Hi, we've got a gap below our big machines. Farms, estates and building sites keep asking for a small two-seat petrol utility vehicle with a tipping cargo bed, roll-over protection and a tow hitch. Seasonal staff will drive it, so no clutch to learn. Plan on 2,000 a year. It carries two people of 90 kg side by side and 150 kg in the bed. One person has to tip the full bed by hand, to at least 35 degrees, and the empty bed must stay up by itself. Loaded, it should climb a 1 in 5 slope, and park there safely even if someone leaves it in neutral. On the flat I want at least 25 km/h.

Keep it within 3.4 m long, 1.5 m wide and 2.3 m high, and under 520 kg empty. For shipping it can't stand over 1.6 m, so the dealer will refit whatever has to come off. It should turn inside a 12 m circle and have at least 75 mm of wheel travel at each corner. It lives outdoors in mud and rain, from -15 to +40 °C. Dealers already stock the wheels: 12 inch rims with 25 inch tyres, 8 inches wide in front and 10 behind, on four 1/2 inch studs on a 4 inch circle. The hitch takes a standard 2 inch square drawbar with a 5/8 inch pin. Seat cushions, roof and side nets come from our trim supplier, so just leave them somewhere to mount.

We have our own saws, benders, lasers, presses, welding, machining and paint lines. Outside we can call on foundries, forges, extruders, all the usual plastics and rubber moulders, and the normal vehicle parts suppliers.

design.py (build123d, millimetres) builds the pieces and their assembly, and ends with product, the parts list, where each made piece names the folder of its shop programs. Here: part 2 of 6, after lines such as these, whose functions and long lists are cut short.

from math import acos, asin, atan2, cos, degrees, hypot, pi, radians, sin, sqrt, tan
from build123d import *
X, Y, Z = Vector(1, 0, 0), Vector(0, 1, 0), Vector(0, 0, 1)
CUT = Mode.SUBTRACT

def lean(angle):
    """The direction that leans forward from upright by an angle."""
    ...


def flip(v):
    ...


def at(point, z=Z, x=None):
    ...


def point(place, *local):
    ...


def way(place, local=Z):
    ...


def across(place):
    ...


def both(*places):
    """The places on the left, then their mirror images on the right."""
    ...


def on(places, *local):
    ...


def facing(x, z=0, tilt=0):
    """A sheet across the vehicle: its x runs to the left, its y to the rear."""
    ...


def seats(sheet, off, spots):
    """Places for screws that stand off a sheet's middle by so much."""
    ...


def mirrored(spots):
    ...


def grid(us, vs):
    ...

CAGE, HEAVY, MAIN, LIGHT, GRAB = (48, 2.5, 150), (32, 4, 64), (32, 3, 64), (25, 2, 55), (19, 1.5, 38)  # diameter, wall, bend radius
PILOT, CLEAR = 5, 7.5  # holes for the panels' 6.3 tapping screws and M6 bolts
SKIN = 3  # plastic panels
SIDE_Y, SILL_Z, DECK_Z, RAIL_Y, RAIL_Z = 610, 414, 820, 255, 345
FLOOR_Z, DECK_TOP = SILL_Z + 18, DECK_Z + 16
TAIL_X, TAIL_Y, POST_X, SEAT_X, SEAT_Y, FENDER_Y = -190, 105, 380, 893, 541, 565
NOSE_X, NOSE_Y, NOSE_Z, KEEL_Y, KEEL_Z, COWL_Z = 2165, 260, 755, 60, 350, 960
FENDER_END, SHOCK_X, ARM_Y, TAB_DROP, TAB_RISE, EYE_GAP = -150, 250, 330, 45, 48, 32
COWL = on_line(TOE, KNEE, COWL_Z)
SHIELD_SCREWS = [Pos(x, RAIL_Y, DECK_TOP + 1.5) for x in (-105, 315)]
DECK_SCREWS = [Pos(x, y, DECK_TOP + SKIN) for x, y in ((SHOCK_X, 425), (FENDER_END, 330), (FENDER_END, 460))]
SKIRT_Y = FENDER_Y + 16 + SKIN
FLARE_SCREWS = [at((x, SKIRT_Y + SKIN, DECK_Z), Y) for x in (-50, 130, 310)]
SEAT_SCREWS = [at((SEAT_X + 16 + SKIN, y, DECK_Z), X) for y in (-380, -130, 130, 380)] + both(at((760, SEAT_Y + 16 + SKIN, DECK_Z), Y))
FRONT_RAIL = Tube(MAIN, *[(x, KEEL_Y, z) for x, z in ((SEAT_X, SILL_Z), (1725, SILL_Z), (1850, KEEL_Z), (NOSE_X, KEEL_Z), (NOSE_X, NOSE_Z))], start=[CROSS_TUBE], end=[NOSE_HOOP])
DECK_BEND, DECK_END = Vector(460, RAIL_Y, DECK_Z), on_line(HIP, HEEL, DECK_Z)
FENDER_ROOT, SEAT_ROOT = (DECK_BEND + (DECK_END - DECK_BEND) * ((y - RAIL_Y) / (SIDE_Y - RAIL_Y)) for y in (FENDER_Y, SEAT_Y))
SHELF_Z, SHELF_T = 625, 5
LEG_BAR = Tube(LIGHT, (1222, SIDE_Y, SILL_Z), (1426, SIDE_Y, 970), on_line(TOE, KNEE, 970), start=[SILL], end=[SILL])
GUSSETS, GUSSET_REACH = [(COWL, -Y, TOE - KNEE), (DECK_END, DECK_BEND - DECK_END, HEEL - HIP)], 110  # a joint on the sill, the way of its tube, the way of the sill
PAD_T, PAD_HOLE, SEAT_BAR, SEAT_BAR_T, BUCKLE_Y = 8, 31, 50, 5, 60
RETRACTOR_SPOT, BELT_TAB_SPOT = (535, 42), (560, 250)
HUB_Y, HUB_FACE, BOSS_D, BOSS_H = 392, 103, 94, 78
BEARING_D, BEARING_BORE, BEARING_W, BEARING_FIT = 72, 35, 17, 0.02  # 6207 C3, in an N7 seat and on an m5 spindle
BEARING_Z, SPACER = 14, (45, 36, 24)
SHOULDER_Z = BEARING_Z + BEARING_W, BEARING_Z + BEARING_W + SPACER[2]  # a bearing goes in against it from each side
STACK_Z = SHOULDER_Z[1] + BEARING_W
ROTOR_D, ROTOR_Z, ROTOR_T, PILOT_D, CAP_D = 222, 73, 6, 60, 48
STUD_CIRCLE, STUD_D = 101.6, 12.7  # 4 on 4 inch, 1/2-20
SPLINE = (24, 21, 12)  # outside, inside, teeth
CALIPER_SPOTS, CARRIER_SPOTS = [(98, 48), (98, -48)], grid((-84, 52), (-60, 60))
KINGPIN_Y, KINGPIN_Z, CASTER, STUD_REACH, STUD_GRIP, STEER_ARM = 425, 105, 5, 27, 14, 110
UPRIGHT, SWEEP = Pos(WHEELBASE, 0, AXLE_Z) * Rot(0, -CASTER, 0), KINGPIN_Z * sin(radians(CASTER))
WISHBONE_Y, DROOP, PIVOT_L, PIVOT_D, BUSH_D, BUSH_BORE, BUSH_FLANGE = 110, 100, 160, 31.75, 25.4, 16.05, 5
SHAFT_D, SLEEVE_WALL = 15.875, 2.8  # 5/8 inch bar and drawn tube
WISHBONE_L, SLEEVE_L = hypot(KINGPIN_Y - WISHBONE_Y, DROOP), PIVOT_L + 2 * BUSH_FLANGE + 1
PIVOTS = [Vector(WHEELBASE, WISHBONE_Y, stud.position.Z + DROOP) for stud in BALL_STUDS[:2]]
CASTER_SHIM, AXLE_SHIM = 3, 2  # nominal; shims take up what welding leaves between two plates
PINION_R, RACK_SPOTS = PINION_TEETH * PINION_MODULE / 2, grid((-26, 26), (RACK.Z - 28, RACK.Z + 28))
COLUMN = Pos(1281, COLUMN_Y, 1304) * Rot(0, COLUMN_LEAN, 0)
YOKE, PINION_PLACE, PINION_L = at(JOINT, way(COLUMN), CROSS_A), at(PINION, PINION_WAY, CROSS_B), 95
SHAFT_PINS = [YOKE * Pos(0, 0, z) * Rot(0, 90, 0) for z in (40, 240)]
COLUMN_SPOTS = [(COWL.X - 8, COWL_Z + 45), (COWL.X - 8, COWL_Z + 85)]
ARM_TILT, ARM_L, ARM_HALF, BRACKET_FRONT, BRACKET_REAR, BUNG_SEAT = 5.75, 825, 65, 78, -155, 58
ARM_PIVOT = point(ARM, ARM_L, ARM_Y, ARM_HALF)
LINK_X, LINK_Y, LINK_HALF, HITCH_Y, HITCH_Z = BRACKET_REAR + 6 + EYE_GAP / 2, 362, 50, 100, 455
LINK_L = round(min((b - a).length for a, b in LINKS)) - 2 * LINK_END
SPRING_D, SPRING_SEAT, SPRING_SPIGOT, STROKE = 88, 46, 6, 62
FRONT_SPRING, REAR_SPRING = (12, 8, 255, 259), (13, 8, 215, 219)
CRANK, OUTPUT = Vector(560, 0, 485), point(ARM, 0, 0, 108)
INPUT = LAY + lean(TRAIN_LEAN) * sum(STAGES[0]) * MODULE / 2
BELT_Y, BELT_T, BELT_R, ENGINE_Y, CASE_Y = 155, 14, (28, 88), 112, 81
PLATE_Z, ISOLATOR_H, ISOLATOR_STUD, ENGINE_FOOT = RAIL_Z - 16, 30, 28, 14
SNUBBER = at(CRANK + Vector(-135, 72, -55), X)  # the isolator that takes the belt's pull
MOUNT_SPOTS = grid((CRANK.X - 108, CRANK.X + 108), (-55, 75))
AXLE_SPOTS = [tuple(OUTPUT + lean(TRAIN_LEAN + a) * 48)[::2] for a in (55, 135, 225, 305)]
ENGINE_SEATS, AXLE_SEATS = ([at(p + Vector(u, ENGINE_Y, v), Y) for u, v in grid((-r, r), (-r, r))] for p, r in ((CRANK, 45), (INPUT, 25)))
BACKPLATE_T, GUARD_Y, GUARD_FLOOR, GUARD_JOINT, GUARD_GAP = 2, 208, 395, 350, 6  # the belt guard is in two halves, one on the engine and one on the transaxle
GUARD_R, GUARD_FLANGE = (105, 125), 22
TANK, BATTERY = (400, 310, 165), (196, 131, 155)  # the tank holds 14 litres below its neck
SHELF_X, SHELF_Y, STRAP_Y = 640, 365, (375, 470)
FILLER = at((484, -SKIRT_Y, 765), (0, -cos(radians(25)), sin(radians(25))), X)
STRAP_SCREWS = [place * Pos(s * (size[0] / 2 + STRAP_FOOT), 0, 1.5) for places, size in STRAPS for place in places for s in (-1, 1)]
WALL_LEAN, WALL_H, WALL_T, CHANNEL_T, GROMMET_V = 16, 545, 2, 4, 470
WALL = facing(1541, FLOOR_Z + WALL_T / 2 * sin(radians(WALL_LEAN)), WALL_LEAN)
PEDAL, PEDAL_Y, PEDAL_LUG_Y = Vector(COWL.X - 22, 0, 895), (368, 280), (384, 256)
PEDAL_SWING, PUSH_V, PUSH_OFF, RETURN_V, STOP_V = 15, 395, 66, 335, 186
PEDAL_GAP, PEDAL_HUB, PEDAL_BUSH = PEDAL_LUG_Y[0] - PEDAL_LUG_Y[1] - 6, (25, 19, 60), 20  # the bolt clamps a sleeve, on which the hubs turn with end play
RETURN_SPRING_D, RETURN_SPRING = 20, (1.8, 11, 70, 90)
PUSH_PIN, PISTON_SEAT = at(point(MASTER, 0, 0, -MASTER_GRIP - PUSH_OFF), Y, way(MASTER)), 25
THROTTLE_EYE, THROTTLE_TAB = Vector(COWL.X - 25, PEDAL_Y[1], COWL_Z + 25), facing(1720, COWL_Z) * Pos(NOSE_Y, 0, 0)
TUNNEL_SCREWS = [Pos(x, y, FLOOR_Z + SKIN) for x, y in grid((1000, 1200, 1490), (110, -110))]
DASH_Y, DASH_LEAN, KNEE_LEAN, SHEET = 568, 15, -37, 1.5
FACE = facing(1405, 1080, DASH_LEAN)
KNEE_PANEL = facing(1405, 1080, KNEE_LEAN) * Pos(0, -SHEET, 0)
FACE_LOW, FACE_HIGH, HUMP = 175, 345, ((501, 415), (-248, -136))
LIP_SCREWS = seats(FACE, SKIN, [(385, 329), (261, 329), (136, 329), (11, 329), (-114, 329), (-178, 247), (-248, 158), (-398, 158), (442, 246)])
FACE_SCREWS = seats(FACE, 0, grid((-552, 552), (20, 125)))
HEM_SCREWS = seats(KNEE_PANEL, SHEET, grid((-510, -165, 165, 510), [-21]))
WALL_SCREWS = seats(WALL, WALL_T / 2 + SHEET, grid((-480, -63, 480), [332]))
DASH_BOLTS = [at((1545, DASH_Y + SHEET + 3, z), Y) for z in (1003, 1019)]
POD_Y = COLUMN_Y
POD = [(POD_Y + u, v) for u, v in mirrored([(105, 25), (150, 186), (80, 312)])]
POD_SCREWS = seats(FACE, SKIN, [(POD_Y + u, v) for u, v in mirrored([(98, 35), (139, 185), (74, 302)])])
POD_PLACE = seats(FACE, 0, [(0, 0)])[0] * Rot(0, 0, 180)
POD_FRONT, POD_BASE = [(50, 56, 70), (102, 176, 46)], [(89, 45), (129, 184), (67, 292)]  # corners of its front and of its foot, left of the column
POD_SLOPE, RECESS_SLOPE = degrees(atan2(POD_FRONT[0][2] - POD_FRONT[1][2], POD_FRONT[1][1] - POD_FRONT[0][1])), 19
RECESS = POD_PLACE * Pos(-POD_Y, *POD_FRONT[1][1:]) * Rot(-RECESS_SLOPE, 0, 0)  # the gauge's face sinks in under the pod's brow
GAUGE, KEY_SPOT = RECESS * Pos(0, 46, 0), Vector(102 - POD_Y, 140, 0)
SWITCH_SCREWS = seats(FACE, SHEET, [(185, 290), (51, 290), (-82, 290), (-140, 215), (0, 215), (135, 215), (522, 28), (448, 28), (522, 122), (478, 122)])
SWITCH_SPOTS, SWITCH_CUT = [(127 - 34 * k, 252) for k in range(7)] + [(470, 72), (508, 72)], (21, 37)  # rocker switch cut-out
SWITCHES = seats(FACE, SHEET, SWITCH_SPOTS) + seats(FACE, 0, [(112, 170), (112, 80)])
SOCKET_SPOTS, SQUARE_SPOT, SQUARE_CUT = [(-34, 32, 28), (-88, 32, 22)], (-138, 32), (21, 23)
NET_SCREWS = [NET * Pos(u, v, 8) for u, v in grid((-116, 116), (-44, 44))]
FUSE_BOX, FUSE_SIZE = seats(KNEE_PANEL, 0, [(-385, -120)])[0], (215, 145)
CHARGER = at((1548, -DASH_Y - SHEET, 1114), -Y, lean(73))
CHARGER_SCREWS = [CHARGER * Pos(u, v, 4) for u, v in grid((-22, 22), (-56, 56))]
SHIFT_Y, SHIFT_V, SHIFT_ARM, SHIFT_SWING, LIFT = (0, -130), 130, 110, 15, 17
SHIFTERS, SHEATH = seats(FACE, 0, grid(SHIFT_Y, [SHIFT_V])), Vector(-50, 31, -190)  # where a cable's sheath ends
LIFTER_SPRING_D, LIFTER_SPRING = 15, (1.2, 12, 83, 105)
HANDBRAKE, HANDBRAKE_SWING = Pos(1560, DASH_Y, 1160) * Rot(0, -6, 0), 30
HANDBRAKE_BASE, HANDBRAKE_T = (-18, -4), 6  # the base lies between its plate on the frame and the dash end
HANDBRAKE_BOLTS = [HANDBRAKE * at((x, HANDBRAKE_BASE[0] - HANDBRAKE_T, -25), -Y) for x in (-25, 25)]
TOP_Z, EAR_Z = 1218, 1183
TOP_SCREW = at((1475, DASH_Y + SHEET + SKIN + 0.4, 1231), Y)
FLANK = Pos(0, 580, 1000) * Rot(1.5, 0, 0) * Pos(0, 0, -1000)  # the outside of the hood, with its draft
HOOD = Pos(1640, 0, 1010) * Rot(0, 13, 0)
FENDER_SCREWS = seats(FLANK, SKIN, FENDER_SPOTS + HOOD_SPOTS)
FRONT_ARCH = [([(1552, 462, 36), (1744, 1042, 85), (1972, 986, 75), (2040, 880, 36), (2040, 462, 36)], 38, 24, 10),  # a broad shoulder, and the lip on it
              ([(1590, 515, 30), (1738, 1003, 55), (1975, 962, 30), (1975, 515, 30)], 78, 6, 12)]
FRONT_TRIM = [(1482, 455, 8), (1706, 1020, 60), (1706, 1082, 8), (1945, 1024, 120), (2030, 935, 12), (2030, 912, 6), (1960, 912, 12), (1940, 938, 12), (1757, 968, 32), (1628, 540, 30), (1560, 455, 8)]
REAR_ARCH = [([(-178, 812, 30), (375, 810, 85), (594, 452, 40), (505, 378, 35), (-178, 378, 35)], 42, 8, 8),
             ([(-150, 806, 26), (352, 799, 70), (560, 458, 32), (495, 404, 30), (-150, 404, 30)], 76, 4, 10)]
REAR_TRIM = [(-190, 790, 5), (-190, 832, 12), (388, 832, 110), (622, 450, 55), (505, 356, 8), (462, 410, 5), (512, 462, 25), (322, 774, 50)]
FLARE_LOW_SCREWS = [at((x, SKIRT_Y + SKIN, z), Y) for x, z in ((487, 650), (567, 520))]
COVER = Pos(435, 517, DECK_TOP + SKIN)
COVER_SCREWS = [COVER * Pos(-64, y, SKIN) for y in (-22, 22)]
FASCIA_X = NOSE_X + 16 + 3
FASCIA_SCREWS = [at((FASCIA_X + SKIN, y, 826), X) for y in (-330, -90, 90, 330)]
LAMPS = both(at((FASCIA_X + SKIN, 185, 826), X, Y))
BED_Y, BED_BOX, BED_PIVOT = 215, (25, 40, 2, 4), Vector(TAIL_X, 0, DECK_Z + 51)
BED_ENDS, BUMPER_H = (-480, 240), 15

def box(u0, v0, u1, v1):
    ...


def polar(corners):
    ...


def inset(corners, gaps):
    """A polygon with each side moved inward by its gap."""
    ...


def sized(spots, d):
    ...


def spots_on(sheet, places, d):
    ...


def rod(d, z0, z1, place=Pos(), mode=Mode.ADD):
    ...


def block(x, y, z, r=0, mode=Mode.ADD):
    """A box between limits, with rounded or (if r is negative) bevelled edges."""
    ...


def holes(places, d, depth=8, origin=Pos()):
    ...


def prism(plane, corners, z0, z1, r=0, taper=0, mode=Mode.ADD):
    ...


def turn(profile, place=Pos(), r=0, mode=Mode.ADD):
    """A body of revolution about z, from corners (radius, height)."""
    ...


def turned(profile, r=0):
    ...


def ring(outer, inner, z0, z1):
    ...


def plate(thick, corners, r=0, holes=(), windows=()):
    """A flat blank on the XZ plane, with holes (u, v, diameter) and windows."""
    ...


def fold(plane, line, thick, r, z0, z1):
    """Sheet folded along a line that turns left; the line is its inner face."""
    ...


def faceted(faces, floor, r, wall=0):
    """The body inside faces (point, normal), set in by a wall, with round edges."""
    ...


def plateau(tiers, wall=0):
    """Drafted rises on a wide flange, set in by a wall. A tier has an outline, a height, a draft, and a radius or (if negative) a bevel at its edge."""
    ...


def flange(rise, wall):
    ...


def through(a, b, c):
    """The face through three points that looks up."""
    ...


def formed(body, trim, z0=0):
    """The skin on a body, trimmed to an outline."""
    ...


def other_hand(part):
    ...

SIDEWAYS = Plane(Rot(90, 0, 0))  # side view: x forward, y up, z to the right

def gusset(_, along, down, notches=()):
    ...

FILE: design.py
def make_deck_gusset():
    return gusset(*GUSSETS[1], [((SEAT_ROOT - DECK_END).length, 0, 39)])


def make_seat_pad():
    return plate(PAD_T, box(-12, -SEAT_BAR / 2, PAD_HOLE + 14, SEAT_BAR / 2), 4, [(PAD_HOLE, 0, 11)])


def make_battery_stop():
    return plate(3, [(-60, 0, 0), (60, 0, 0), (60, 25, 8), (-60, 25, 8)])


def make_engine_plate():
    vents = [[(*c, 6) for c in box(x, y - 12, x + 50, y + 12)] for x in (500, 570) for y in range(-200, 201, 80)]
    return plate(5, box(370, -RAIL_Y - 8, 720, RAIL_Y + 8), 12, sized([(x, -y) for x, y in MOUNT_SPOTS], 11), vents)


def make_engine_stop():
    with BuildPart() as stop:
        x, y, z = SNUBBER.position
        fold(Plane.XY, [(x - 36, y - 28), (x - 4, y - 28), (x - 4, y + 28), (x - 36, y + 28)], 4, 4, PLATE_Z, z + 26)
        prism(Plane.YZ, box(y - 5.5, z - 8, y + 5.5, z + 40), x - 5, x + 1, 5, mode=CUT)
    return stop.part


def make_axle_plate():
    corners = [(OUTPUT.X - 85, RAIL_Z - 8, 3), (OUTPUT.X + 85, RAIL_Z - 8, 3), (OUTPUT.X + 58, OUTPUT.Z + 64, 25), (OUTPUT.X - 58, OUTPUT.Z + 64, 25)]
    return plate(6, corners, holes=[(OUTPUT.X, OUTPUT.Z, 56), *sized(AXLE_SPOTS, 11)])


def make_axle_shim():
    return plate(AXLE_SHIM, box(OUTPUT.X - 60, OUTPUT.Z - 60, OUTPUT.X + 60, OUTPUT.Z + 62), 30, [(OUTPUT.X, OUTPUT.Z, 56), *sized(AXLE_SPOTS, 11)])


def make_hitch_plate():
    corners = mirrored([(HITCH_Y + 20, -70, 12), (HITCH_Y + 20, -30, 10), (HITCH_Y + 5, -22, 5), (HITCH_Y + 5, 22, 5), (HITCH_Y + 20, 30, 10), (HITCH_Y + 20, 70, 12)])
    slots = [[(*c, 2.9) for c in box(u - 3, v - 18, u + 3, v + 18)] for u, v in grid((-52, 52), (-40, 40))]
    return plate(6, corners, holes=sized(grid((-HITCH_Y, HITCH_Y), (-LINK_HALF, LINK_HALF)), 12.3), windows=slots)


def make_bulkhead():  # slid over the front rails' bends, seated on top of them, and welded all round on both faces
    low, high, play = PIVOTS[1].Z, PIVOTS[0].Z, 1
    corners = mirrored([(WISHBONE_Y + 22, low - 22), (WISHBONE_Y + 22, high + 22)])
    pivots = sized(grid((-WISHBONE_Y, WISHBONE_Y), (low, high)), 10.3)
    return plate(6, corners, 18, [*sized(grid((-KEEL_Y, KEEL_Y), [KEEL_Z - play / 2]), FRONT_RAIL.d + play), *pivots, *sized(RACK_SPOTS, 9)])


def make_nose_plate():
    corners = mirrored([(80, 450), (92, 560), (135, 700), (135, 774), (350, 774), (350, 878)])
    fixings = spots_on(facing(0), FASCIA_SCREWS, CLEAR) + spots_on(facing(0), LAMPS, 86)
    return plate(3, corners, 10, fixings, [[(*c, 12) for c in box(-32, 560, 32, 690)]])


def lug(thick, eye, hole, r, foot=14):
    """A lug notched onto a 32 mm tube at its origin, with its eye at (u, v)."""
    reach = hypot(*eye)
    corners = [(-foot, 4, 0), (foot, 4, 0), (r, 22, 10), (r, reach + r, r - 1), (-r, reach + r, r - 1), (-r, 22, 10)]
    blank = plate(thick, corners, holes=[(0, 0, 32), (0, reach, hole)])
    return blank.rotate(Axis.Y, degrees(atan2(*eye)), True)


def make_shock_tab():
    return lug(5, (0, -TAB_DROP), 12.3, 19)


def make_arm_tab():
    return plate(5, [(-25, 0, 0), (25, 0, 0), (16, TAB_RISE + 18, 16), (-16, TAB_RISE + 18, 16)], holes=[(0, TAB_RISE, 12.3)])


def make_shock_rib():
    """It carries the front shock's eye, and stiffens the wishbone's plate as far as the ball joint."""
    return plate(5, [(-33, 0, 0), (94, 0, 0), (94, 4, 2), (55, 16, 25), (14, TAB_RISE + 18, 16), (-16, TAB_RISE + 18, 16)], holes=[(0, TAB_RISE, 12.3)])


def make_arm_lug():
    return lug(8, (ARM_PIVOT.X - SEAT_X, ARM_PIVOT.Z - SILL_Z), 20.3, 25)


def make_bed_lug():
    return lug(5, (0, BED_PIVOT.Z - DECK_Z), 16.3, 18)


def make_pedal_lug():
    corners = [(COWL.X - 12, COWL_Z - 6), (COWL.X + 6, COWL_Z - 6), (COWL.X + 6, COWL_Z - 22, 3), off_wall(525, 0), off_wall(455, 0), (PEDAL.X - 26, PEDAL.Z - 12, 14)]
    return plate(6, corners, holes=[(COWL.X, COWL_Z, 32), (PEDAL.X, PEDAL.Z, 10.3)])


def make_throttle_tab():  # takes the threaded end of the cable's sheath
    return lug(3, (THROTTLE_EYE.Y - NOSE_Y, THROTTLE_EYE.Z - COWL_Z), 8.4, 14, 10)


def make_column_lug():
    (x, low), (_, high) = COLUMN_SPOTS
    corners = [(COWL.X - 14, COWL_Z + 4, 0), (COWL.X + 14, COWL_Z + 4, 0), (x + 22, high + 18, 12), (x - 18, high + 18, 12), (x - 18, low - 18, 8)]
    return plate(10, corners, holes=[(COWL.X, COWL_Z, 32), *sized(COLUMN_SPOTS, 10)])


def make_column_plate():
    (x, low), (_, high) = COLUMN_SPOTS
    tube_side = [point(COLUMN, u, 0, w) for u, w in ((50, -225), (-5, -205), (-5, -270), (45, -285))]
    corners = [(x - 20, low - 18), (x + 18, low - 18), (x + 18, high + 30), (1560, 1150), *[(p.X, p.Z) for p in tube_side], (1555, 1100)]
    return plate(5, corners, 5, sized(COLUMN_SPOTS, 11))


def make_handbrake_plate():  # stands on the cowl tube, and is notched for the lever's hub
    head = [point(HANDBRAKE, u, 0, w) for u, w in ((40, -10), (-40, -10), (-40, -42))]
    corners = [(COWL.X - 32, COWL_Z + 4, 3), (COWL.X + 24, COWL_Z + 4, 3), *[(p.X, p.Z, 8) for p in head]]
    hub, *bolts = [(place.position.X, place.position.Z) for place in (HANDBRAKE, *HANDBRAKE_BOLTS)]
    return plate(HANDBRAKE_T, corners, holes=[(COWL.X, COWL_Z, 32), (*hub, 42), *sized(bolts, 9)])


def make_dash_tab():
    with BuildPart() as tab:
        x, top = DASH_BOLTS[0].position.X, LEG_BAR.points[1].Z + 12.5
        fold(Plane.YZ, [(DASH_Y + SHEET + 3, 1029), (DASH_Y + SHEET + 3, top + 3), (SIDE_Y + 6, top + 3)], 3, 3, x - 14, x + 14)
        holes(DASH_BOLTS, CLEAR)
    return tab.part


def make_shelf():
    corners = [(SHELF_X + u, y) for u, y in ((-234, 260), (234, 260), (234, 520), (160, 520), (120, SEAT_Y + 15), (70, SEAT_Y + 15), (30, 520), (-234, 520))]
    return plate(SHELF_T, corners, 12, [(s.position.X, abs(s.position.Y), CLEAR) for s in STRAP_SCREWS[:1] + STRAP_SCREWS[2:]] + [(520, 460, 60)])


def make_heat_shield():  # between the silencer and the bed or seat
    with BuildPart() as shield:
        rear, front = (s.position.X for s in SHIELD_SCREWS)
        fold(SIDEWAYS, [(500, DECK_TOP - 16), (500, DECK_TOP), (rear - 30, DECK_TOP), (rear - 30, DECK_TOP - 16)], 1.5, 2, -RAIL_Y - 12, RAIL_Y + 12)
        for s in (-1, 1):  # room for the latch, the damper and the seat bar's pads
            for x0, x1, y in ((rear - 60, rear - 20, 230), (rear + 25, front - 20, 155), (front + 30, 520, 155)):
                prism(Plane.XY, box(x0, s * y, x1, s * 300), DECK_TOP - 20, DECK_TOP + 5, 6, mode=CUT)
        holes(both(*SHIELD_SCREWS), CLEAR)
    return shield.part

def make_cage_gusset():
    return plate(3, [(0, -22), (-22, 0), (-80, 0), (0, -80)], 2, [(-26, -26, 12)])


def make_roof_tab():
    return plate(3, mirrored([(12, 0, 0), (35, 17, 3), (31, 24, 3), (14, 16, 3), (10, 28, 9)]), holes=[(0, 15, 9)])


def make_corner_tab():
    return plate(3, [(0, 0, 0), (-44, 0, 0), (-44, 8, 3), (-28, 12, 3), (-38, 24, 8), (-24, 38, 8), (-12, 28, 3), (-8, 44, 3), (0, 44, 0)], holes=[(-20, 20, 9)])


def make_net_tab():
    return plate(3, [(-20, 0, 0), (20, 0, 0), (12, 30, 11), (-12, 30, 11)], holes=[(0, 17, 9)])


def make_belt_plate():
    return plate(3, [(-45, 16, 0), (45, 16, 0), (45, 165, 12), (-45, 165, 12)], holes=[(0, RETRACTOR_SPOT[1], 11), (-32, 30, 6), (32, 30, 6)])


def make_belt_tab():
    return plate(8, [(26, -22, 0), (26, 22, 0), (-24, 16, 12), (-24, -16, 12)], holes=[(-8, 0, 11), (13, 0, 6)])


def make_back_tab():
    return plate(3, [(-35, -16, 0), (35, -16, 0), (35, -75, 10), (-35, -75, 10)])


# ---------------------------------------------------------------- suspension
SOCKET_D = 25


def make_wishbone_plate():
    corners = [(180, -43, 5), *[(WISHBONE_L + 26, v + SWEEP, 23) for v in (-26, 26)], (180, 43, 5)]
    return plate(8, corners, holes=[(WISHBONE_L, SWEEP, SOCKET_D)])


def make_arm_web():
    return plate(3, box(BRACKET_FRONT, 16 - ARM_HALF, 320, ARM_HALF - 16), 2)

BUNG, BUNG_TAP = [(11.9, 88), (12.9, 87), (12.9, BUNG_SEAT), (16, BUNG_SEAT), (16, 48)], 20


def make_arm_bung():
    return turned([*BUNG, (BUNG_TAP / 2, BUNG[-1][1]), (BUNG_TAP / 2, BUNG[0][1])])


BRACKET_HOLES = [(at((x, -HUB_Y, z), -Y), 11) for x, z in CARRIER_SPOTS] + [(at((BRACKET_REAR, -LINK_Y, z), -X), 12.3) for z in (-LINK_HALF, LINK_HALF)]


def make_right_bracket():
    with BuildPart() as bracket:
        web, front, rear = 6 - HUB_Y, BRACKET_FRONT - 6, BRACKET_REAR + 6
        fold(Plane.XY, [(rear, 17 - LINK_Y), (rear, web), (front, web), (front, 22 - ARM_Y)], 6, 8, -88, 88)
        prism(SIDEWAYS, [(-40, -42, 35), (40, -42, 35), (40, 95), (-40, 95)], HUB_Y - 7, HUB_Y + 1, mode=CUT)  # the drive shaft passes here
        for place, d in BRACKET_HOLES:
            holes([place], d)
    return bracket.part


def make_left_bracket():
    return other_hand(make_right_bracket())


def make_link_ear():
    corners = [(HUB_Y - 6, -84, 0), (HUB_Y - 6, 84, 0), (LINK_Y - 24, 84, 5), (LINK_Y - 24, -84, 5)]
    return plate(6, corners, holes=sized(grid([LINK_Y], (-LINK_HALF, LINK_HALF)), 12.3))


def make_link_gusset():  # runs from the link ear to the flange behind the arm's tubes, and boxes the bracket
    ear, flange, web = LINK_X + EYE_GAP / 2 + 6, BRACKET_FRONT - 6, HUB_Y - 6
    return plate(5, [(ear, web, 0), (ear, LINK_Y - 20, 0), (flange, ARM_Y - 18, 0), (flange, web, 10)])


LINK_D, LINK_TAPER, LINK_TAP, LINK_FLATS = 22, [(9, 0), (11, 35)], 28, (19, 20)


def make_radius_arm():  # both threads are right-handed
    with BuildPart() as arm:
        turn([(0, 0), *LINK_TAPER, *[(r, LINK_L - z) for r, z in LINK_TAPER[::-1]], (0, LINK_L)])
        for place in (at((0, 0, 0), Z), at((0, 0, LINK_L), -Z)):
            turn([(0, 0), (6, 0), (6, LINK_TAP), (5.1, LINK_TAP), (5.1, LINK_TAP + 6), (0, LINK_TAP + 9)], place, mode=CUT)
        with Locations(*[(s * (LINK_FLATS[0] + LINK_D) / 2, 0, LINK_L / 2) for s in (-1, 1)]):  # spanner flats
            Box(LINK_D, LINK_D, LINK_FLATS[1], mode=CUT)
    return arm.part


STOCK, DRAFT, WEB, SHOULDER_D, RELIEF_D = 2, 2, 12, 64, 72.5  # castings
RELIEF_Z = BEARING_Z - 1, STACK_Z + 1  # a bearing is pressed for its own width only


def hub_casting(corners, ribs):
    """A drafted plate with a cored boss and ribs (outline, height), with stock on its back and in its bore."""
    with BuildPart() as casting:
        prism(Plane.XY, corners, -STOCK, WEB, taper=DRAFT)
        turn([(0, 0), (BOSS_D / 2, 0), (BOSS_D / 2 - 2.5, BOSS_H), (0, BOSS_H)])
        fillet(casting.edges(Select.NEW), 4)
        for rib, high in ribs:
            prism(Plane.XY, rib, 0, high, 4, DRAFT)
            fillet(casting.edges(Select.NEW), 2.5)
        turn([(0, -STOCK), (28.5, -STOCK), (31.5, BOSS_H), (0, BOSS_H)], mode=CUT)
    return casting.part


EARS = [(113, -62, 12), (113, -34, 5), (73, -34, 6), (73, 34, 6), (113, 34, 5), (113, 62, 12)]


def carrier_casting():
    ribs = [(box(-5, -66, 5, 66), 40), (box(0, -5, 66, 5), 40), *[([(-20, s * 11), (-95, s * 36), (-91, s * 47), (-16, s * 22)], 34) for s in (-1, 1)]]
    return hub_casting([(-100, -74, 12), (66, -74, 20), *EARS, (66, 74, 20), (-100, 74, 12)], ribs)


KNUCKLE_LUG, LUG_H, TIE_X = KINGPIN_Z - STUD_REACH, 47, -STEER_ARM


def knuckle_casting():
    reach, arm = KNUCKLE_LUG + 3.5, STUD_GRIP / 2 + 3.5
    half = [(TIE_X - 21, -arm - 4, 6), (TIE_X + 28, -arm - 4, 12), (-55, -50, 20), (-34, -reach - 1, 8), (34, -reach - 1, 8)]
    ribs = [(box(-22, -reach, 22, reach), LUG_H), (box(TIE_X - 17, -arm, TIE_X + 17, arm), LUG_H), (box(TIE_X, -5, 0, 5), 36)]
    return hub_casting(half + EARS + [(x, -y, r) for x, y, r in half[::-1]], ribs)


def bearing_seat(tapped):
    block((-200, 200), (-200, 200), (-5, 0), mode=CUT)
    rod(SHOULDER_D, 0, BOSS_H, mode=CUT)
    for face, relief, shoulder in zip((0, BOSS_H), RELIEF_Z, SHOULDER_Z):
        rod(BEARING_D - BEARING_FIT, face, shoulder, mode=CUT)
        rod(RELIEF_D, face, relief, mode=CUT)
    holes([Pos(x, y, WEB) for x, y in tapped], 10, WEB)


def make_carrier():
    with BuildPart() as carrier:
        add(carrier_casting())
        bearing_seat(CALIPER_SPOTS + CARRIER_SPOTS)
    return carrier.part


SPOT_CUTTER = 16
KNUCKLE_PASSES = [(a, b, s * y, floor) for s in (-1, 1) for a, b, y, floor in (  # seats of the ball studs, and pockets for their nuts
    (-45, 45, KNUCKLE_LUG + SPOT_CUTTER / 2, -0.5), (-35, 35, KNUCKLE_LUG - STUD_GRIP - SPOT_CUTTER / 2, 20), (TIE_X - 35, TIE_X + 17, (STUD_GRIP + SPOT_CUTTER) / 2, -0.5))]
KNUCKLE_HOLES, STUD_SHANK = [at((x, y, KINGPIN_Y - HUB_Y), Y * y) for x, y in ((0, -KNUCKLE_LUG), (0, KNUCKLE_LUG), (TIE_X, STUD_GRIP / 2))], 14


def make_knuckle():  # one casting serves left and right
    with BuildPart() as knuckle:
        add(knuckle_casting())
        bearing_seat(CALIPER_SPOTS)
        for a, b, y, floor in KNUCKLE_PASSES:
            with BuildSketch(Pos((a + b) / 2, y, floor)):
                SlotCenterToCenter(b - a, SPOT_CUTTER)
            extrude(amount=60, mode=CUT)
        holes(KNUCKLE_HOLES, STUD_SHANK, STUD_GRIP + 1)
    return knuckle.part


def spline(less=0):
    outer, inner, teeth = SPLINE
    return polar([((inner if k % 2 else outer) / 2 - less, 180 * k / teeth) for k in range(2 * teeth)])


STUD_SPOTS = polar(grid([STUD_CIRCLE / 2], range(45, 360, 90)))
SPINDLE_END, NOSE_END, STUD_HOLE = BEARING_Z + 1, HUB_FACE + 15, 13
SPINDLE_R = (BEARING_BORE + BEARING_FIT) / 2
SPINDLE = [(SPINDLE_R - 1, SPINDLE_END), (SPINDLE_R, SPINDLE_END + 1), (SPINDLE_R, STACK_Z)]
HAT = [(22, STACK_Z), (24, HUB_FACE - 10, 3), (63, HUB_FACE - 10, 2), (65, ROTOR_Z)]  # left as cast
OUTBOARD = [(PILOT_D / 2, NOSE_END), (PILOT_D / 2, HUB_FACE), (70, HUB_FACE), (72, ROTOR_Z + ROTOR_T), (ROTOR_D / 2, ROTOR_Z + ROTOR_T)]


def make_rotor_hub():
    with BuildPart() as rotor:
        turn([(0, SPINDLE_END), *SPINDLE, *HAT, (ROTOR_D / 2, ROTOR_Z), *OUTBOARD[::-1], (0, NOSE_END)])
        rod(CAP_D, HUB_FACE, NOSE_END, mode=CUT)
        prism(Plane.XY, spline(), BEARING_Z, HUB_FACE, mode=CUT)
        holes([Pos(x, y, HUB_FACE) for x, y in STUD_SPOTS], STUD_HOLE, 11)
    return rotor.part


SPACER_COLLAR = (SHOULDER_D - 1, -21, -17)  # keeps it centred in the shoulder


def make_bearing_spacer():
    with BuildPart() as spacer:
        add(ring(*SPACER[:2], -SPACER[2], 0))
        add(ring(SPACER_COLLAR[0], SPACER[1], *SPACER_COLLAR[1:]))
    return spacer.part


def make_front_spring():
    return ring(SPRING_D, SPRING_D - 2 * FRONT_SPRING[0], 0, FRONT_SPRING[2])


def make_rear_spring():
    return ring(SPRING_D, SPRING_D - 2 * REAR_SPRING[0], 0, REAR_SPRING[2])


# ---------------------------------------------------------------- controls
STEERING_SHAFT = (31, 290)  # its ends, from the joint's centre


def make_steering_shaft():
    with BuildPart() as shaft:
        rod(SHAFT_D, *STEERING_SHAFT)
        for pin in SHAFT_PINS:
            rod(6, -10, 10, YOKE.inverse() * pin, CUT)
    return shaft.part


def off_wall(v, off):
    p = point(WALL, 0, WALL_T / 2 + off, v)
    return p.X, p.Z


def make_pedal_arm():
    toe = [PEDAL + (point(WALL, 0, WALL_T / 2 + BUMPER_H, STOP_V + v) - PEDAL).rotate(Axis.Y, PEDAL_SWING) for v in (-20, 24)]
    seat, stop = RETURN_SPRING[2], COWL.X - 16
    peg = [(*off_wall(RETURN_V + v, off), r) for v, off, r in ((-14, seat, 0), (-5, seat, 0), (-5, seat - 12, 0), (5, seat - 12, 0), (5, seat, 0), (16, seat, 8))]
    clevis = [(*off_wall(PUSH_V + v, PUSH_OFF - 12), r) for v, r in ((-16, 10), (22, 25))]
    boss = [(PEDAL.X + 24, PEDAL.Z - 16, 14), (PEDAL.X + 22, PEDAL.Z + 14, 14)]
    horn = [(stop, COWL_Z - 25, 10), (stop, COWL_Z + 35, 6), (stop - 18, COWL_Z + 35, 6), (PEDAL.X - 26, PEDAL.Z + 20, 60)]
    back = [(1542, 822, 150), (1502, 700, 0), (1478, 655, 0), (1478, 635, 0)]
    fixings = [(PEDAL.X, PEDAL.Z, PEDAL_HUB[0] + 0.2), (THROTTLE_EYE.X, THROTTLE_EYE.Z, 6), (PUSH_PIN.position.X, PUSH_PIN.position.Z, 8.2)]
    return plate(6, [(p.X, p.Z) for p in toe] + peg + clevis + boss + horn + back, holes=fixings)


PAD_LEAN = degrees(atan2(1502 - 1478, 700 - 655))


def make_pedal_pad():
    return plate(5, box(-35, -70, 35, 25), 12)


def make_return_spring():
    return ring(RETURN_SPRING_D, RETURN_SPRING_D - 2 * RETURN_SPRING[0], 0, RETURN_SPRING[2])


def make_shift_arm():
    return plate(6, [(-14, -60, 3), (14, -60, 3), (14, -SHIFT_ARM - 14, 12), (-60, -SHIFT_ARM - 14, 8), (-60, -SHIFT_ARM + 6, 8), (-14, -SHIFT_ARM + 14, 8)],
                 holes=[(0, -SHIFT_ARM, 10.2), (SHEATH.X, -SHIFT_ARM - 4, 6)])


SHIFT_ROD, SHIFT_D, KNOB_Z, SHOULDER = (-98, 104), 10, 86, 7


def make_shift_rod():
    with BuildPart() as lever:
        rod(SHIFT_D, *SHIFT_ROD)
        chamfer(lever.edges().sort_by(Axis.Z)[-1], 1)
    return lever.part


def make_shift_bracket():
    with BuildPart() as bracket:
        fold(Plane.YZ, [(45, -SHEET - 3), (14.5, -SHEET - 3), (14.5, SHEATH.Z), (45, SHEATH.Z)], 3, 3, SHEATH.X - 12, 20)
        prism(Plane.XZ, box(-80, SHEATH.Z + 35, -20, 20), -50, 0, 8, mode=CUT)
        holes([at((0, 14.5, -SHIFT_ARM), Y), Pos(SHEATH)], 8.4)
    return bracket.part


LIFTER_TOP, LIFTER_FLOOR = KNOB_Z - LIFT, KNOB_Z - LIFTER_SPRING[2]
LIFTER_BORE = [(9.8, LIFTER_TOP), (8.6, LIFTER_FLOOR), (5.3, LIFTER_FLOOR), (5.15, -10)]


def make_lifter():
    """Its nose sits in a lobe of the gate; the spring lies in its cup."""
    return turned([(8, -10), (8.9, -9), (9, 0), (11.6, 0), (12.8, LIFTER_TOP - 3.5, 3), (34.9, LIFTER_TOP - 3.5), (35, LIFTER_TOP), *LIFTER_BORE])


def make_lifter_spring():
    return ring(LIFTER_SPRING_D, LIFTER_SPRING_D - 2 * LIFTER_SPRING[0], 0, LIFTER_SPRING[2])


# ---------------------------------------------------------------- dash
def make_dash_face():
    with BuildPart() as face:
        hem = (KNEE_PANEL * Pos(0, 0, -36))
        line = [(FACE.inverse() * p).position for p in (FACE * Pos(0, -SHEET, FACE_HIGH), hem)]
        fold(Plane.YZ, [(-SHEET, FACE_HIGH), (-SHEET, SHEET * tan(radians(DASH_LEAN - KNEE_LEAN) / 2)), (line[1].Y, line[1].Z)][::-1], SHEET, 2, -DASH_Y, DASH_Y)
        for low, high in HUMP:  # shoulders
            s = 1 if low > 0 else -1
            prism(Plane.XZ, [(s * 573, 130), (s * 563, 140), (s * 561, FACE_LOW - 8), (low - s * 6, FACE_LOW - 8), (high - s * 6, FACE_HIGH - 8), (0, FACE_HIGH - 8), (0, 400), (s * 600, 400)], -5, 5, mode=CUT)
        prism(Plane.XZ, inset(POD, 22), -5, 5, 10, mode=CUT)
        for window in (box(-105, 226, 145, 278), box(452, 46, 526, 98)):
            prism(Plane.XZ, window, -5, 5, 3, mode=CUT)
        for (u, v, *_), (w, h) in [*grid(spots_on(FACE, SWITCHES[-2:], 0), [SWITCH_CUT]), (SQUARE_SPOT, SQUARE_CUT)]:
            block((u - w / 2, u + w / 2), (-5, 5), (v - h / 2, v + h / 2), mode=CUT)
        step = SHIFT_ARM * tan(radians(SHIFT_SWING))
        for y, lobes in zip(SHIFT_Y, ((-1, 0, 1), (0, 1))):  # gates
            block((y - 5.5, y + 5.5), (-5, 5), (SHIFT_V + lobes[0] * step, SHIFT_V + step), mode=CUT)
            holes(seats(Pos(), 0, [(y, SHIFT_V + k * step) for k in lobes]), 19.6)
            holes(seats(Pos(), 0, grid((y - 17, y + 17), (SHIFT_V - step - 17, SHIFT_V + step + 17))), 4)
        for u, v, d in SOCKET_SPOTS:
            holes(seats(Pos(), 0, [(u, v)]), d)
        holes(FACE_SCREWS + HEM_SCREWS, CLEAR, origin=FACE)
        holes(LIP_SCREWS + POD_SCREWS + SWITCH_SCREWS + NET_SCREWS, PILOT, 14, FACE)
    return face.part


def make_knee_panel():
    with BuildPart() as panel:
        wall = Plane(point(WALL, 0, WALL_T / 2, 0), z_dir=way(WALL, Y))
        foot = wall.intersect(Axis(KNEE_PANEL.position, way(KNEE_PANEL)))
        line = [point(KNEE_PANEL, 0, 0, -8), foot + way(KNEE_PANEL) * SHEET / sin(radians(WALL_LEAN - KNEE_LEAN)), point(WALL, 0, WALL_T / 2 + SHEET, 315)]
        fold(SIDEWAYS, [(p.X, p.Z) for p in line][::-1], SHEET, 2, -DASH_Y, DASH_Y)
        notch = Plane(KNEE_PANEL * Rot(90, 0, 0))
        prism(notch, box(125, -500, 440, -255), -60, 10, 8, mode=CUT)  # one wide notch for pedals and steering shaft
        holes(seats(KNEE_PANEL, 0, [(147, -47), (-126, -47), (16, -130), (147, -223), (-95, -223)]), 4)  # for cable ties
        prism(Plane(FUSE_BOX), box(-80, -50, 80, 50), -5, 5, mode=CUT)
        holes(HEM_SCREWS, PILOT)
        holes(WALL_SCREWS, CLEAR)
    return panel.part


def dash_end():
    """The right-hand end, with a flange behind the face."""
    with BuildPart() as end:
        edge = [point(FACE, 0, -SHEET - 3.5, v) for v in (4, FACE_LOW - 10)]
        slope = [point(KNEE_PANEL, 0, 0, v) for v in (-12, -300)]
        corners = [(p.X, p.Z) for p in (edge[0], *slope)] + [(1612, 860), (1612, 1030), (1645, 1100), (1645, 1225), (1630, 1241), (edge[1].X, edge[1].Z)]
        prism(SIDEWAYS, corners, DASH_Y, DASH_Y + SHEET)
        fold(Plane(FACE), [(32 - DASH_Y, -2 * SHEET), (-DASH_Y, -2 * SHEET), (-DASH_Y, -20)], SHEET, 2, 8, FACE_LOW - 16)
        holes(FACE_SCREWS[:2] + [across(s) for s in (*DASH_BOLTS, TOP_SCREW)], PILOT)
    return end.part


def make_right_dash_end():
    with BuildPart() as end:
        add(dash_end())
        prism(Plane(CHARGER), box(-18, -42, 18, 42), -5, 5, 17, mode=CUT)
        holes(CHARGER_SCREWS, PILOT)
    return end.part


def make_left_dash_end():
    return other_hand(dash_end())


def switch_plate(corners, screws, switches):
    w, h = SWITCH_CUT
    return plate(SHEET, corners, 3, spots_on(FACE, screws, CLEAR), [box(u - w / 2, v - h / 2, u + w / 2, v + h / 2) for u, v in switches])


def make_switch_panel():
    return switch_plate([(206, 304), (-91, 304), (-165, 202), (149, 202)], SWITCH_SCREWS[:6], SWITCH_SPOTS[:7])


def make_light_panel():
    return switch_plate([(536, 16), (430, 16), (464, 135), (536, 135)], SWITCH_SCREWS[6:], SWITCH_SPOTS[7:])


POD_TRIM = [(-u, v, 14) for u, v in POD]
POD_FEET = [(*c, SKIN) for c in POD_BASE]
POD_FACETS = [(POD_FRONT[0], *POD_FEET[:2]), (POD_FRONT[1], *POD_FEET[1:])]
KEY_FACET = through(*[(u - POD_Y, v, z) for u, v, z in POD_FACETS[0]])
KEY = POD_PLACE * at(Plane(KEY_FACET[0], z_dir=KEY_FACET[1]).intersect(Axis(KEY_SPOT, Z)), KEY_FACET[1], KEY_FACET[1].cross(X))
POD_HOLES = [(GAUGE, 67, 8), (KEY, 20, 8), (COLUMN * Pos(0, 0, -112), 42, 60)]

def pod_body(wall):
    """A wedge with a facet on each cheek, and a recess for the gauge."""
    cheeks = [through(*[(s * u - POD_Y, v, z) for u, v, z in corners]) for corners in POD_FACETS for s in (-1, 1)]
    ends = [((0, *POD_FRONT[0][1:]), Z.rotate(Axis.X, -POD_SLOPE)), ((0, POD_BASE[0][1], SKIN), (0, -1, 0.16)), ((0, POD_BASE[2][1], SKIN), (0, 1, 0.25))]
    with BuildPart() as body:
        add(faceted(cheeks + ends, -10, 5, wall))
        prism(Plane(POD_PLACE.inverse() * RECESS), inset(mirrored([(92, -30, 10), (42, 98, 12)]), -wall), -wall, 40, taper=-6, mode=CUT)
        add(flange(body.part, wall))
    return body.part


def pod_moulding():
    with BuildPart() as pod:
        formed(pod_body, POD_TRIM)
        holes(POD_SCREWS, CLEAR, origin=POD_PLACE)
    return pod.part


def make_column_pod():
    with BuildPart() as pod:
        add(pod_moulding())
        for place, d, depth in POD_HOLES:
            holes([place], d, depth, POD_PLACE)
    return pod.part


TOP_RISE = lean(74)
TOP_WINDOW = [(HUMP[1][0] + 16, 125, 0), (HUMP[0][0] - 17, 125, 0), (HUMP[0][0] - 17, FACE_LOW - 28, 12), (HUMP[0][1] - 17, FACE_HIGH - 28, 12), (HUMP[1][1] + 16, FACE_HIGH - 28, 12), (HUMP[1][0] + 16, FACE_LOW - 28, 12)]
LEVER_SLOT = [(*c, 12) for c in box(1470, DASH_Y - 51, 1575, DASH_Y - 15)]
TOP_EDGE = [(1400, TOP_Z), (1490, TOP_Z), (1565, 1238), (1586, 1238), (1586, EAR_Z), (1608, EAR_Z), (1608, TOP_Z), (1800, TOP_Z)]  # an ear hangs down each side

TRAY = at(point(FACE, -405, 0, FACE_LOW) + TOP_RISE * 73, lean(-16), TOP_RISE)
TRAY_WELL, TRAY_CUPS = [(*c, 40) for c in box(-48, -108, 48, 108)], (-58, 58)
TRAY_BOLTS = [TRAY * Pos(0, y, SKIN) for y in (-123, 123)]
TRAY_WINDOW = [(TRAY.position.X + u, TRAY.position.Y + v, 40) for u, v in box(-48.5, -110, 48.5, 110)]


def dash_top_body(wall):
    rear, shelf = (point(FACE, 0, SKIN, 0), way(FACE, Y)), point(FACE, 0, 0, FACE_LOW)
    sides = [((0, s * (DASH_Y + SHEET + SKIN), 1242), (0, s, 0.026)) for s in (-1, 1)]
    cheeks = []
    for low, high in HUMP:
        a, b = point(FACE, low, 0, FACE_LOW), point(FACE, high, 0, FACE_HIGH)
        cheeks.append((a, (b - a).cross(TOP_RISE) * (1 if low > 0 else -1)))
    with BuildPart() as body:
        add(faceted([rear, (shelf, lean(-16)), ((1591, 0, 1291), lean(36)), *sides], EAR_Z - 15, 7, wall))
        add(faceted([rear, (point(FACE, 0, 0, FACE_HIGH), lean(10)), ((1515, 0, 1410), lean(56)), *cheeks], EAR_Z - 15, 7, wall))
    return body.part


def make_dash_top():
    with BuildPart() as top:
        formed(dash_top_body, box(1300, -700, 1800, 700), EAR_Z)
        prism(SIDEWAYS, [*TOP_EDGE, (1800, 1500), (1400, 1500)], -600, 600, mode=Mode.INTERSECT)
        prism(Plane.XY, TRAY_WINDOW, TOP_Z + 22, 1330, mode=CUT)
        holes(on(TRAY_BOLTS, Pos(0, 0, -SKIN)), CLEAR, 5)
        prism(Plane(FACE * Rot(90, 0, 0)), TOP_WINDOW, -6, 1, mode=CUT)
        prism(Plane.XY, LEVER_SLOT, TOP_Z, 1330, mode=CUT)
        holes(LIP_SCREWS + both(TOP_SCREW), CLEAR, 5)
    return top.part


def tray_body(wall):
    """The cup holder's underside, or with a wall the room in it."""
    with BuildPart() as body:
        prism(Plane.XY.offset(SKIN + 1).reverse(), inset(TRAY_WELL, wall), 0, 26 - wall, taper=8)
        for y in TRAY_CUPS:
            turn([(0, wall - 60), (34 - 0.6 * wall, wall - 60), (38 - wall, 0.6 * wall - 56), (41 - wall, -10), (0, -10)], Pos(0, y))
    return body.part


def make_cup_holder():
    """It drops into the dash top: a tray with two deep wells, on a bevelled flange."""
    with BuildPart() as tray:
        add(tray_body(0))
        block((-99, 99), (-199, 199), (SKIN, 20), mode=CUT)
        prism(Plane.XY, [(-60, -140, 14), (60, -140, 14), (60, 135, 30), (-60, 148, 14)], 0, SKIN, taper=30)
        add(tray_body(SKIN), mode=CUT)
        holes(TRAY_BOLTS, CLEAR, 5, TRAY)
    return tray.part


# ---------------------------------------------------------------- body panels
def hood_body(wall):
    """A crowned top on a band that carries the fenders, with a lip round the nose."""
    def tier(left, ends, r):
        faces = left + [(flip(p), flip(n)) for p, n in left] + ends
        return faceted([(point(HOOD.inverse(), Vector(p)), way(HOOD.inverse(), Vector(n))) for p, n in faces], -15, r, wall)

    flank, side, corner = point(FLANK, 0, 0, 1000), way(FLANK, Y), (0.66, 0.66, 0.35)
    with BuildPart() as body:
        add(tier([(flank - Y * 14, side), ((1713, 566, 1085), (0.14, 0.82, 0.56)), ((1754, 480, 1203), (0.39, 0.07, 0.92)), ((2130, 480, 890), corner)], [((2205, 0, 885), lean(62)), ((1600, 0, 1010), lean(-65))], 16))
        add(tier([(flank, side), ((1726, 577, 1084), (0.22, 0.4, 0.89)), ((2030, 580, 911), (0.5, 0.74, 0.45)), ((2085, 480, 890), corner)],
                 [((1590, 0, 1010), lean(-65)), ((1726, 0, 1115), lean(14)), ((2120, 0, 885), lean(62))], 8))
        add(tier([(flank - Y * 6, side), ((2168, 480, 886), corner)], [((2240, 0, 870), lean(85)), ((1900, 0, 950), lean(-65)), (point(HOOD, 0, 0, 15), way(HOOD))], 8))
    return body.part


HOOD_REAR = 30


def make_hood():
    with BuildPart() as hood:
        formed(hood_body, box(HOOD_REAR, -700, 800, 700))
        holes(both(*FENDER_SCREWS[3:]), CLEAR, origin=HOOD)
    return hood.part


RIGHT_FENDER, RIGHT_FLARE = across(FLANK) * Rot(90, 0, 0), Pos(0, -SKIRT_Y, 0) * Rot(90, 0, 0)


def fender_body(wall):
    return plateau(FRONT_ARCH, wall)


def make_right_fender():
    with BuildPart() as fender:
        formed(fender_body, FRONT_TRIM)
        holes(map(across, FENDER_SCREWS), CLEAR, origin=RIGHT_FENDER)
    return fender.part


def make_left_fender():
    return other_hand(make_right_fender())


def flare_body(wall):
    return plateau(REAR_ARCH, wall)


def make_right_flare():
    with BuildPart() as flare:
        formed(flare_body, REAR_TRIM)
        holes(map(across, FLARE_SCREWS + FLARE_LOW_SCREWS), CLEAR, origin=RIGHT_FLARE)
    return flare.part


def make_left_flare():
    return other_hand(make_right_flare())


RIGHT_SKIRT, SKIRT_BAND = Pos(0, SKIN, 0) * RIGHT_FLARE, 12
SKIRT_TRIM = [(-180, DECK_TOP, 3), (-180, 795, 5), (365, 795, 80), (572, 460, 30), (530, 410, 6), (655, 440, 10), (700, 490, 10), (527, 797, 8), (508, 807, 12), (508, DECK_TOP, 3)]
FILLER_SINK, FILLER_HOLE = 5, 64
FILLER_RECESS = Pos(FILLER.position.X, FILLER.position.Z + 3.5, SKIN - FILLER_SINK)


def skirt_body(wall):
    """A band between flare and sill, creased across at two heights; a dish stiffens its top, and on the right the filler lies in it."""
    edges = [((Vector(a) + Z * SKIN), Vector(b) - Vector(a), s) for a, b, s in (((391, 832), (625, 450), 1), ((496, 832), (709.5, 450), -1))]
    faces = [((0, 0, SKIRT_BAND), Z), ((0, 700, SKIRT_BAND), (0, 0.5, 1)), ((0, 502, SKIRT_BAND), (0, -0.3, 1)), *[(p, along.normalized().cross(Z) * s + Z * 1.2) for p, along, s in edges]]
    with BuildPart() as body:
        block((-400, 900), (200, 1000), (-1, SKIRT_BAND + 1))
        for p, normal in faces:
            split(bisect_by=Plane(Vector(p) - Vector(normal).normalized() * wall, z_dir=normal), keep=Keep.BOTTOM)
        block((-400, 900), (200, 1000), (-40, SKIN - wall))
        turn([(0, -wall), (35 + 0.27 * wall, -wall), (49 + 0.27 * wall, 8 - wall), (0, 8 - wall)], FILLER_RECESS, mode=CUT)
    return body.part


def skirt(filler):
    with BuildPart() as panel:
        formed(skirt_body, SKIRT_TRIM, -FILLER_SINK)
        holes(map(across, FLARE_SCREWS + FLARE_LOW_SCREWS), CLEAR, origin=RIGHT_SKIRT)
        holes([FILLER_RECESS] * filler, FILLER_HOLE)
    return panel.part


def make_left_skirt():
    return other_hand(skirt(False))


def make_right_skirt():
    return skirt(True)


DECK, DECK_TRIM = Pos(0, 0, DECK_TOP), [(*c, 6) for c in box(-180, RAIL_Y + 35, 506, SKIRT_Y)]
TREAD_PAD, TREAD_RIBS = (-110, 448, 325, 576), (492, 522, 552)


def fender_top_body(wall):
    """A step pad with three ribs."""
    x0, _, x1, _ = TREAD_PAD
    ribs = [([(*c, 12) for c in box(x0 + 25, y - 14, x1 - 35, y + 14)], 11, 45, 0) for y in TREAD_RIBS]
    return plateau([([(*c, 30) for c in box(*TREAD_PAD)], 7, 45, 0), *ribs], wall)


def make_left_fender_top():
    with BuildPart() as top:
        formed(fender_top_body, DECK_TRIM)
        holes(DECK_SCREWS + COVER_SCREWS, CLEAR, origin=DECK)
    return top.part


def make_right_fender_top():
    return other_hand(make_left_fender_top())


def corner_body(wall):
    """A box with a sloping shoulder, and a step up toward the seat."""
    def sides(rear, half):
        return [((rear, 0, 0), (-1, 0, 0.035)), ((half - 2, 0, 0), (1, 0, 0.035)), *[((0, s * half, 0), (0, s, 0.035)) for s in (-1, 1)]]

    with BuildPart() as body:
        add(faceted([*sides(-52, 54), ((-45, 0, 178), lean(-12))], 0, 12, wall))
        add(faceted([*sides(-2, 44), ((0, 0, 218), Z)], 0, 10, wall))
    return body.part


def make_corner_cover():
    with BuildPart() as cover:
        add(corner_body(0))
        prism(Plane.XY, box(-76, -59, 57, 59), 0, SKIN, 12, 2)
        add(corner_body(SKIN), mode=CUT)
        holes(COVER_SCREWS, CLEAR, origin=COVER)
    return cover.part


def make_seat_surround():
    with BuildPart() as surround:
        x, y = SEAT_X + 16, SEAT_Y + 16
        fold(Plane.XY, [(560, -y), (x, -y), (x, y), (560, y)], SKIN, MAIN[2] + 16, FLOOR_Z, DECK_TOP + 9)
        prism(SIDEWAYS, [(550, 800), (550, FLOOR_Z), (756, FLOOR_Z)], -600, 600, mode=CUT)
        prism(Plane.YZ, box(-60, FLOOR_Z - 20, 60, 495), x - 5, x + 5, 12, mode=CUT)  # for the cables
        holes(SEAT_SCREWS, CLEAR)
    return surround.part


TUNNEL_TRIM = box(SEAT_X + 17 + SKIN, -122, 1600, 122)


def tunnel_body(wall):
    ends = [((890, 0, 700), lean(-85)), ((1620, 0, 700), lean(85))]
    with BuildPart() as body:
        for half, top in ((98, ((0, 0, 505), Z)), (84, ((1564, 0, 600), lean(6.5)))):
            add(faceted([*ends, top, *[((0, s * half, FLOOR_Z), (0, s, 0.055)) for s in (-1, 1)]], FLOOR_Z - 20, 12, wall))
        block((700, 1800), (-300, 300), (FLOOR_Z - 20, FLOOR_Z + SKIN - wall))
    return body.part


def make_tunnel():
    with BuildPart() as tunnel:
        formed(tunnel_body, TUNNEL_TRIM, FLOOR_Z)
        holes(TUNNEL_SCREWS, CLEAR)
    return tunnel.part


def make_fascia():
    with BuildPart() as fascia:
        fold(Plane.XY, [(2050, -480), (FASCIA_X, -385), (FASCIA_X, 385), (2050, 480)], SKIN, 40, 772, 880)
        holes(FASCIA_SCREWS, CLEAR)
        holes(LAMPS, 80)
    return fascia.part


def belt_case(front, rear, a=CRANK, b=INPUT):
    """An outline round two shafts."""
    slope = asin((rear - front) / (a - b).length)
    along = (a - b).normalized()
    up = along.cross(Y)
    ends = ((a + along * front, front, tan(radians(45) - slope / 2)), (b - along * rear, rear, tan(radians(45) + slope / 2)))
    corners = [(p + up * s * r * k, r) for (p, r, k), signs in zip(ends, ((-1, 1), (1, -1))) for s in signs]
    return [(p.X, p.Z, r - 3) for p, r in corners]


def guard_halves(wider, past):
    """The belt guard's outline ahead of its joint and behind it, run on past their open edges."""
    low_front, top_front, top_rear, low_rear = belt_case(*[r + wider for r in GUARD_R])

    def cut(a, b, x):
        return x, a[1] + (b[1] - a[1]) * (x - a[0]) / (b[0] - a[0]), max(past / 2, 0)
    front, rear, floor = GUARD_JOINT + GUARD_GAP / 2 - past, GUARD_JOINT - GUARD_GAP / 2 + past, GUARD_FLOOR + 3 - past
    return ([(front, floor, max(past / 2, 0)), (top_front[0], floor, max(past / 2, 0)), top_front, cut(top_front, top_rear, front)],
            [cut(low_front, low_rear, rear), cut(top_front, top_rear, rear), top_rear, low_rear])


def from_left(corners):
    return [(-x, *rest) for x, *rest in corners]


GUARD_PLACE, GUARD_TRIMS = at((0, ENGINE_Y + BACKPLATE_T, 0), Y, -X), guard_halves(GUARD_FLANGE, 0)
FRONT_LINE, REAR_LINE = guard_halves(GUARD_FLANGE / 2 + 1, -25)
GUARD_SPOTS = ([FRONT_LINE[1], FRONT_LINE[3], [(a + b) / 2 for a, b in zip(*FRONT_LINE[2:])]], [*REAR_LINE[:2], [(a + b) / 2 for a, b in zip(*REAR_LINE[2:])]])
GUARD_SCREWS = [[GUARD_PLACE * Pos(-x, z, SKIN) for x, z, _ in spots] for spots in GUARD_SPOTS]


def guard_body(half, wall):
    return plateau([(from_left(guard_halves(0, 40)[half]), GUARD_Y - GUARD_PLACE.position.Y, 4, -7)], wall)


def belt_cover(half):
    with BuildPart() as cover:
        formed(lambda wall: guard_body(half, wall), from_left(GUARD_TRIMS[half]))
        holes(GUARD_SCREWS[half], CLEAR, origin=GUARD_PLACE)
    return cover.part


def make_front_cover():  # open below, so that it lifts off
    return belt_cover(0)


def make_rear_cover():
    return belt_cover(1)


def make_front_backplate():
    with BuildPart() as back:
        y, (rear, front, *top) = GUARD_PLACE.position.Y, GUARD_TRIMS[0]
        fold(Plane.YZ, [(y, 700), (y, GUARD_FLOOR), (GUARD_Y, GUARD_FLOOR)], BACKPLATE_T, 2, rear[0], front[0])
        prism(SIDEWAYS, [(rear[0], 0), (front[0], 0), *top], -GUARD_Y - 5, 0, mode=Mode.INTERSECT)
        for x in range(500, 621, 20):  # air inlet
            prism(Plane.XY, box(x - 4, y + 20, x + 4, GUARD_Y - 20), GUARD_FLOOR - 5, GUARD_FLOOR + 1, 3.9, mode=CUT)
        for places, d in ((ENGINE_SEATS, CLEAR), (GUARD_SCREWS[0], PILOT), ([at(CRANK + Y * y, Y)], 40)):
            holes(places, d)
    return back.part


def make_rear_backplate():
    vents = [[(*c, 3.9) for c in box(x - 4, INPUT.Z - 70, x + 4, INPUT.Z + 30)] for x in range(245, 326, 20)]
    fixings = spots_on(Pos(), AXLE_SEATS, CLEAR) + spots_on(Pos(), GUARD_SCREWS[1], PILOT)
    return plate(BACKPLATE_T, GUARD_TRIMS[1], holes=[(INPUT.X, INPUT.Z, 40), *fixings], windows=vents)


TANK_PLACE = Pos(SHELF_X, -SHELF_Y, SHELF_Z)
NECK = TANK_PLACE.inverse() * FILLER
TANK_WALL, NECK_D, NECK_TOP, PICK_UP, VENT = 4, 44, -16, Pos(80, 70, TANK[2]), Pos(-80, 70, TANK[2])
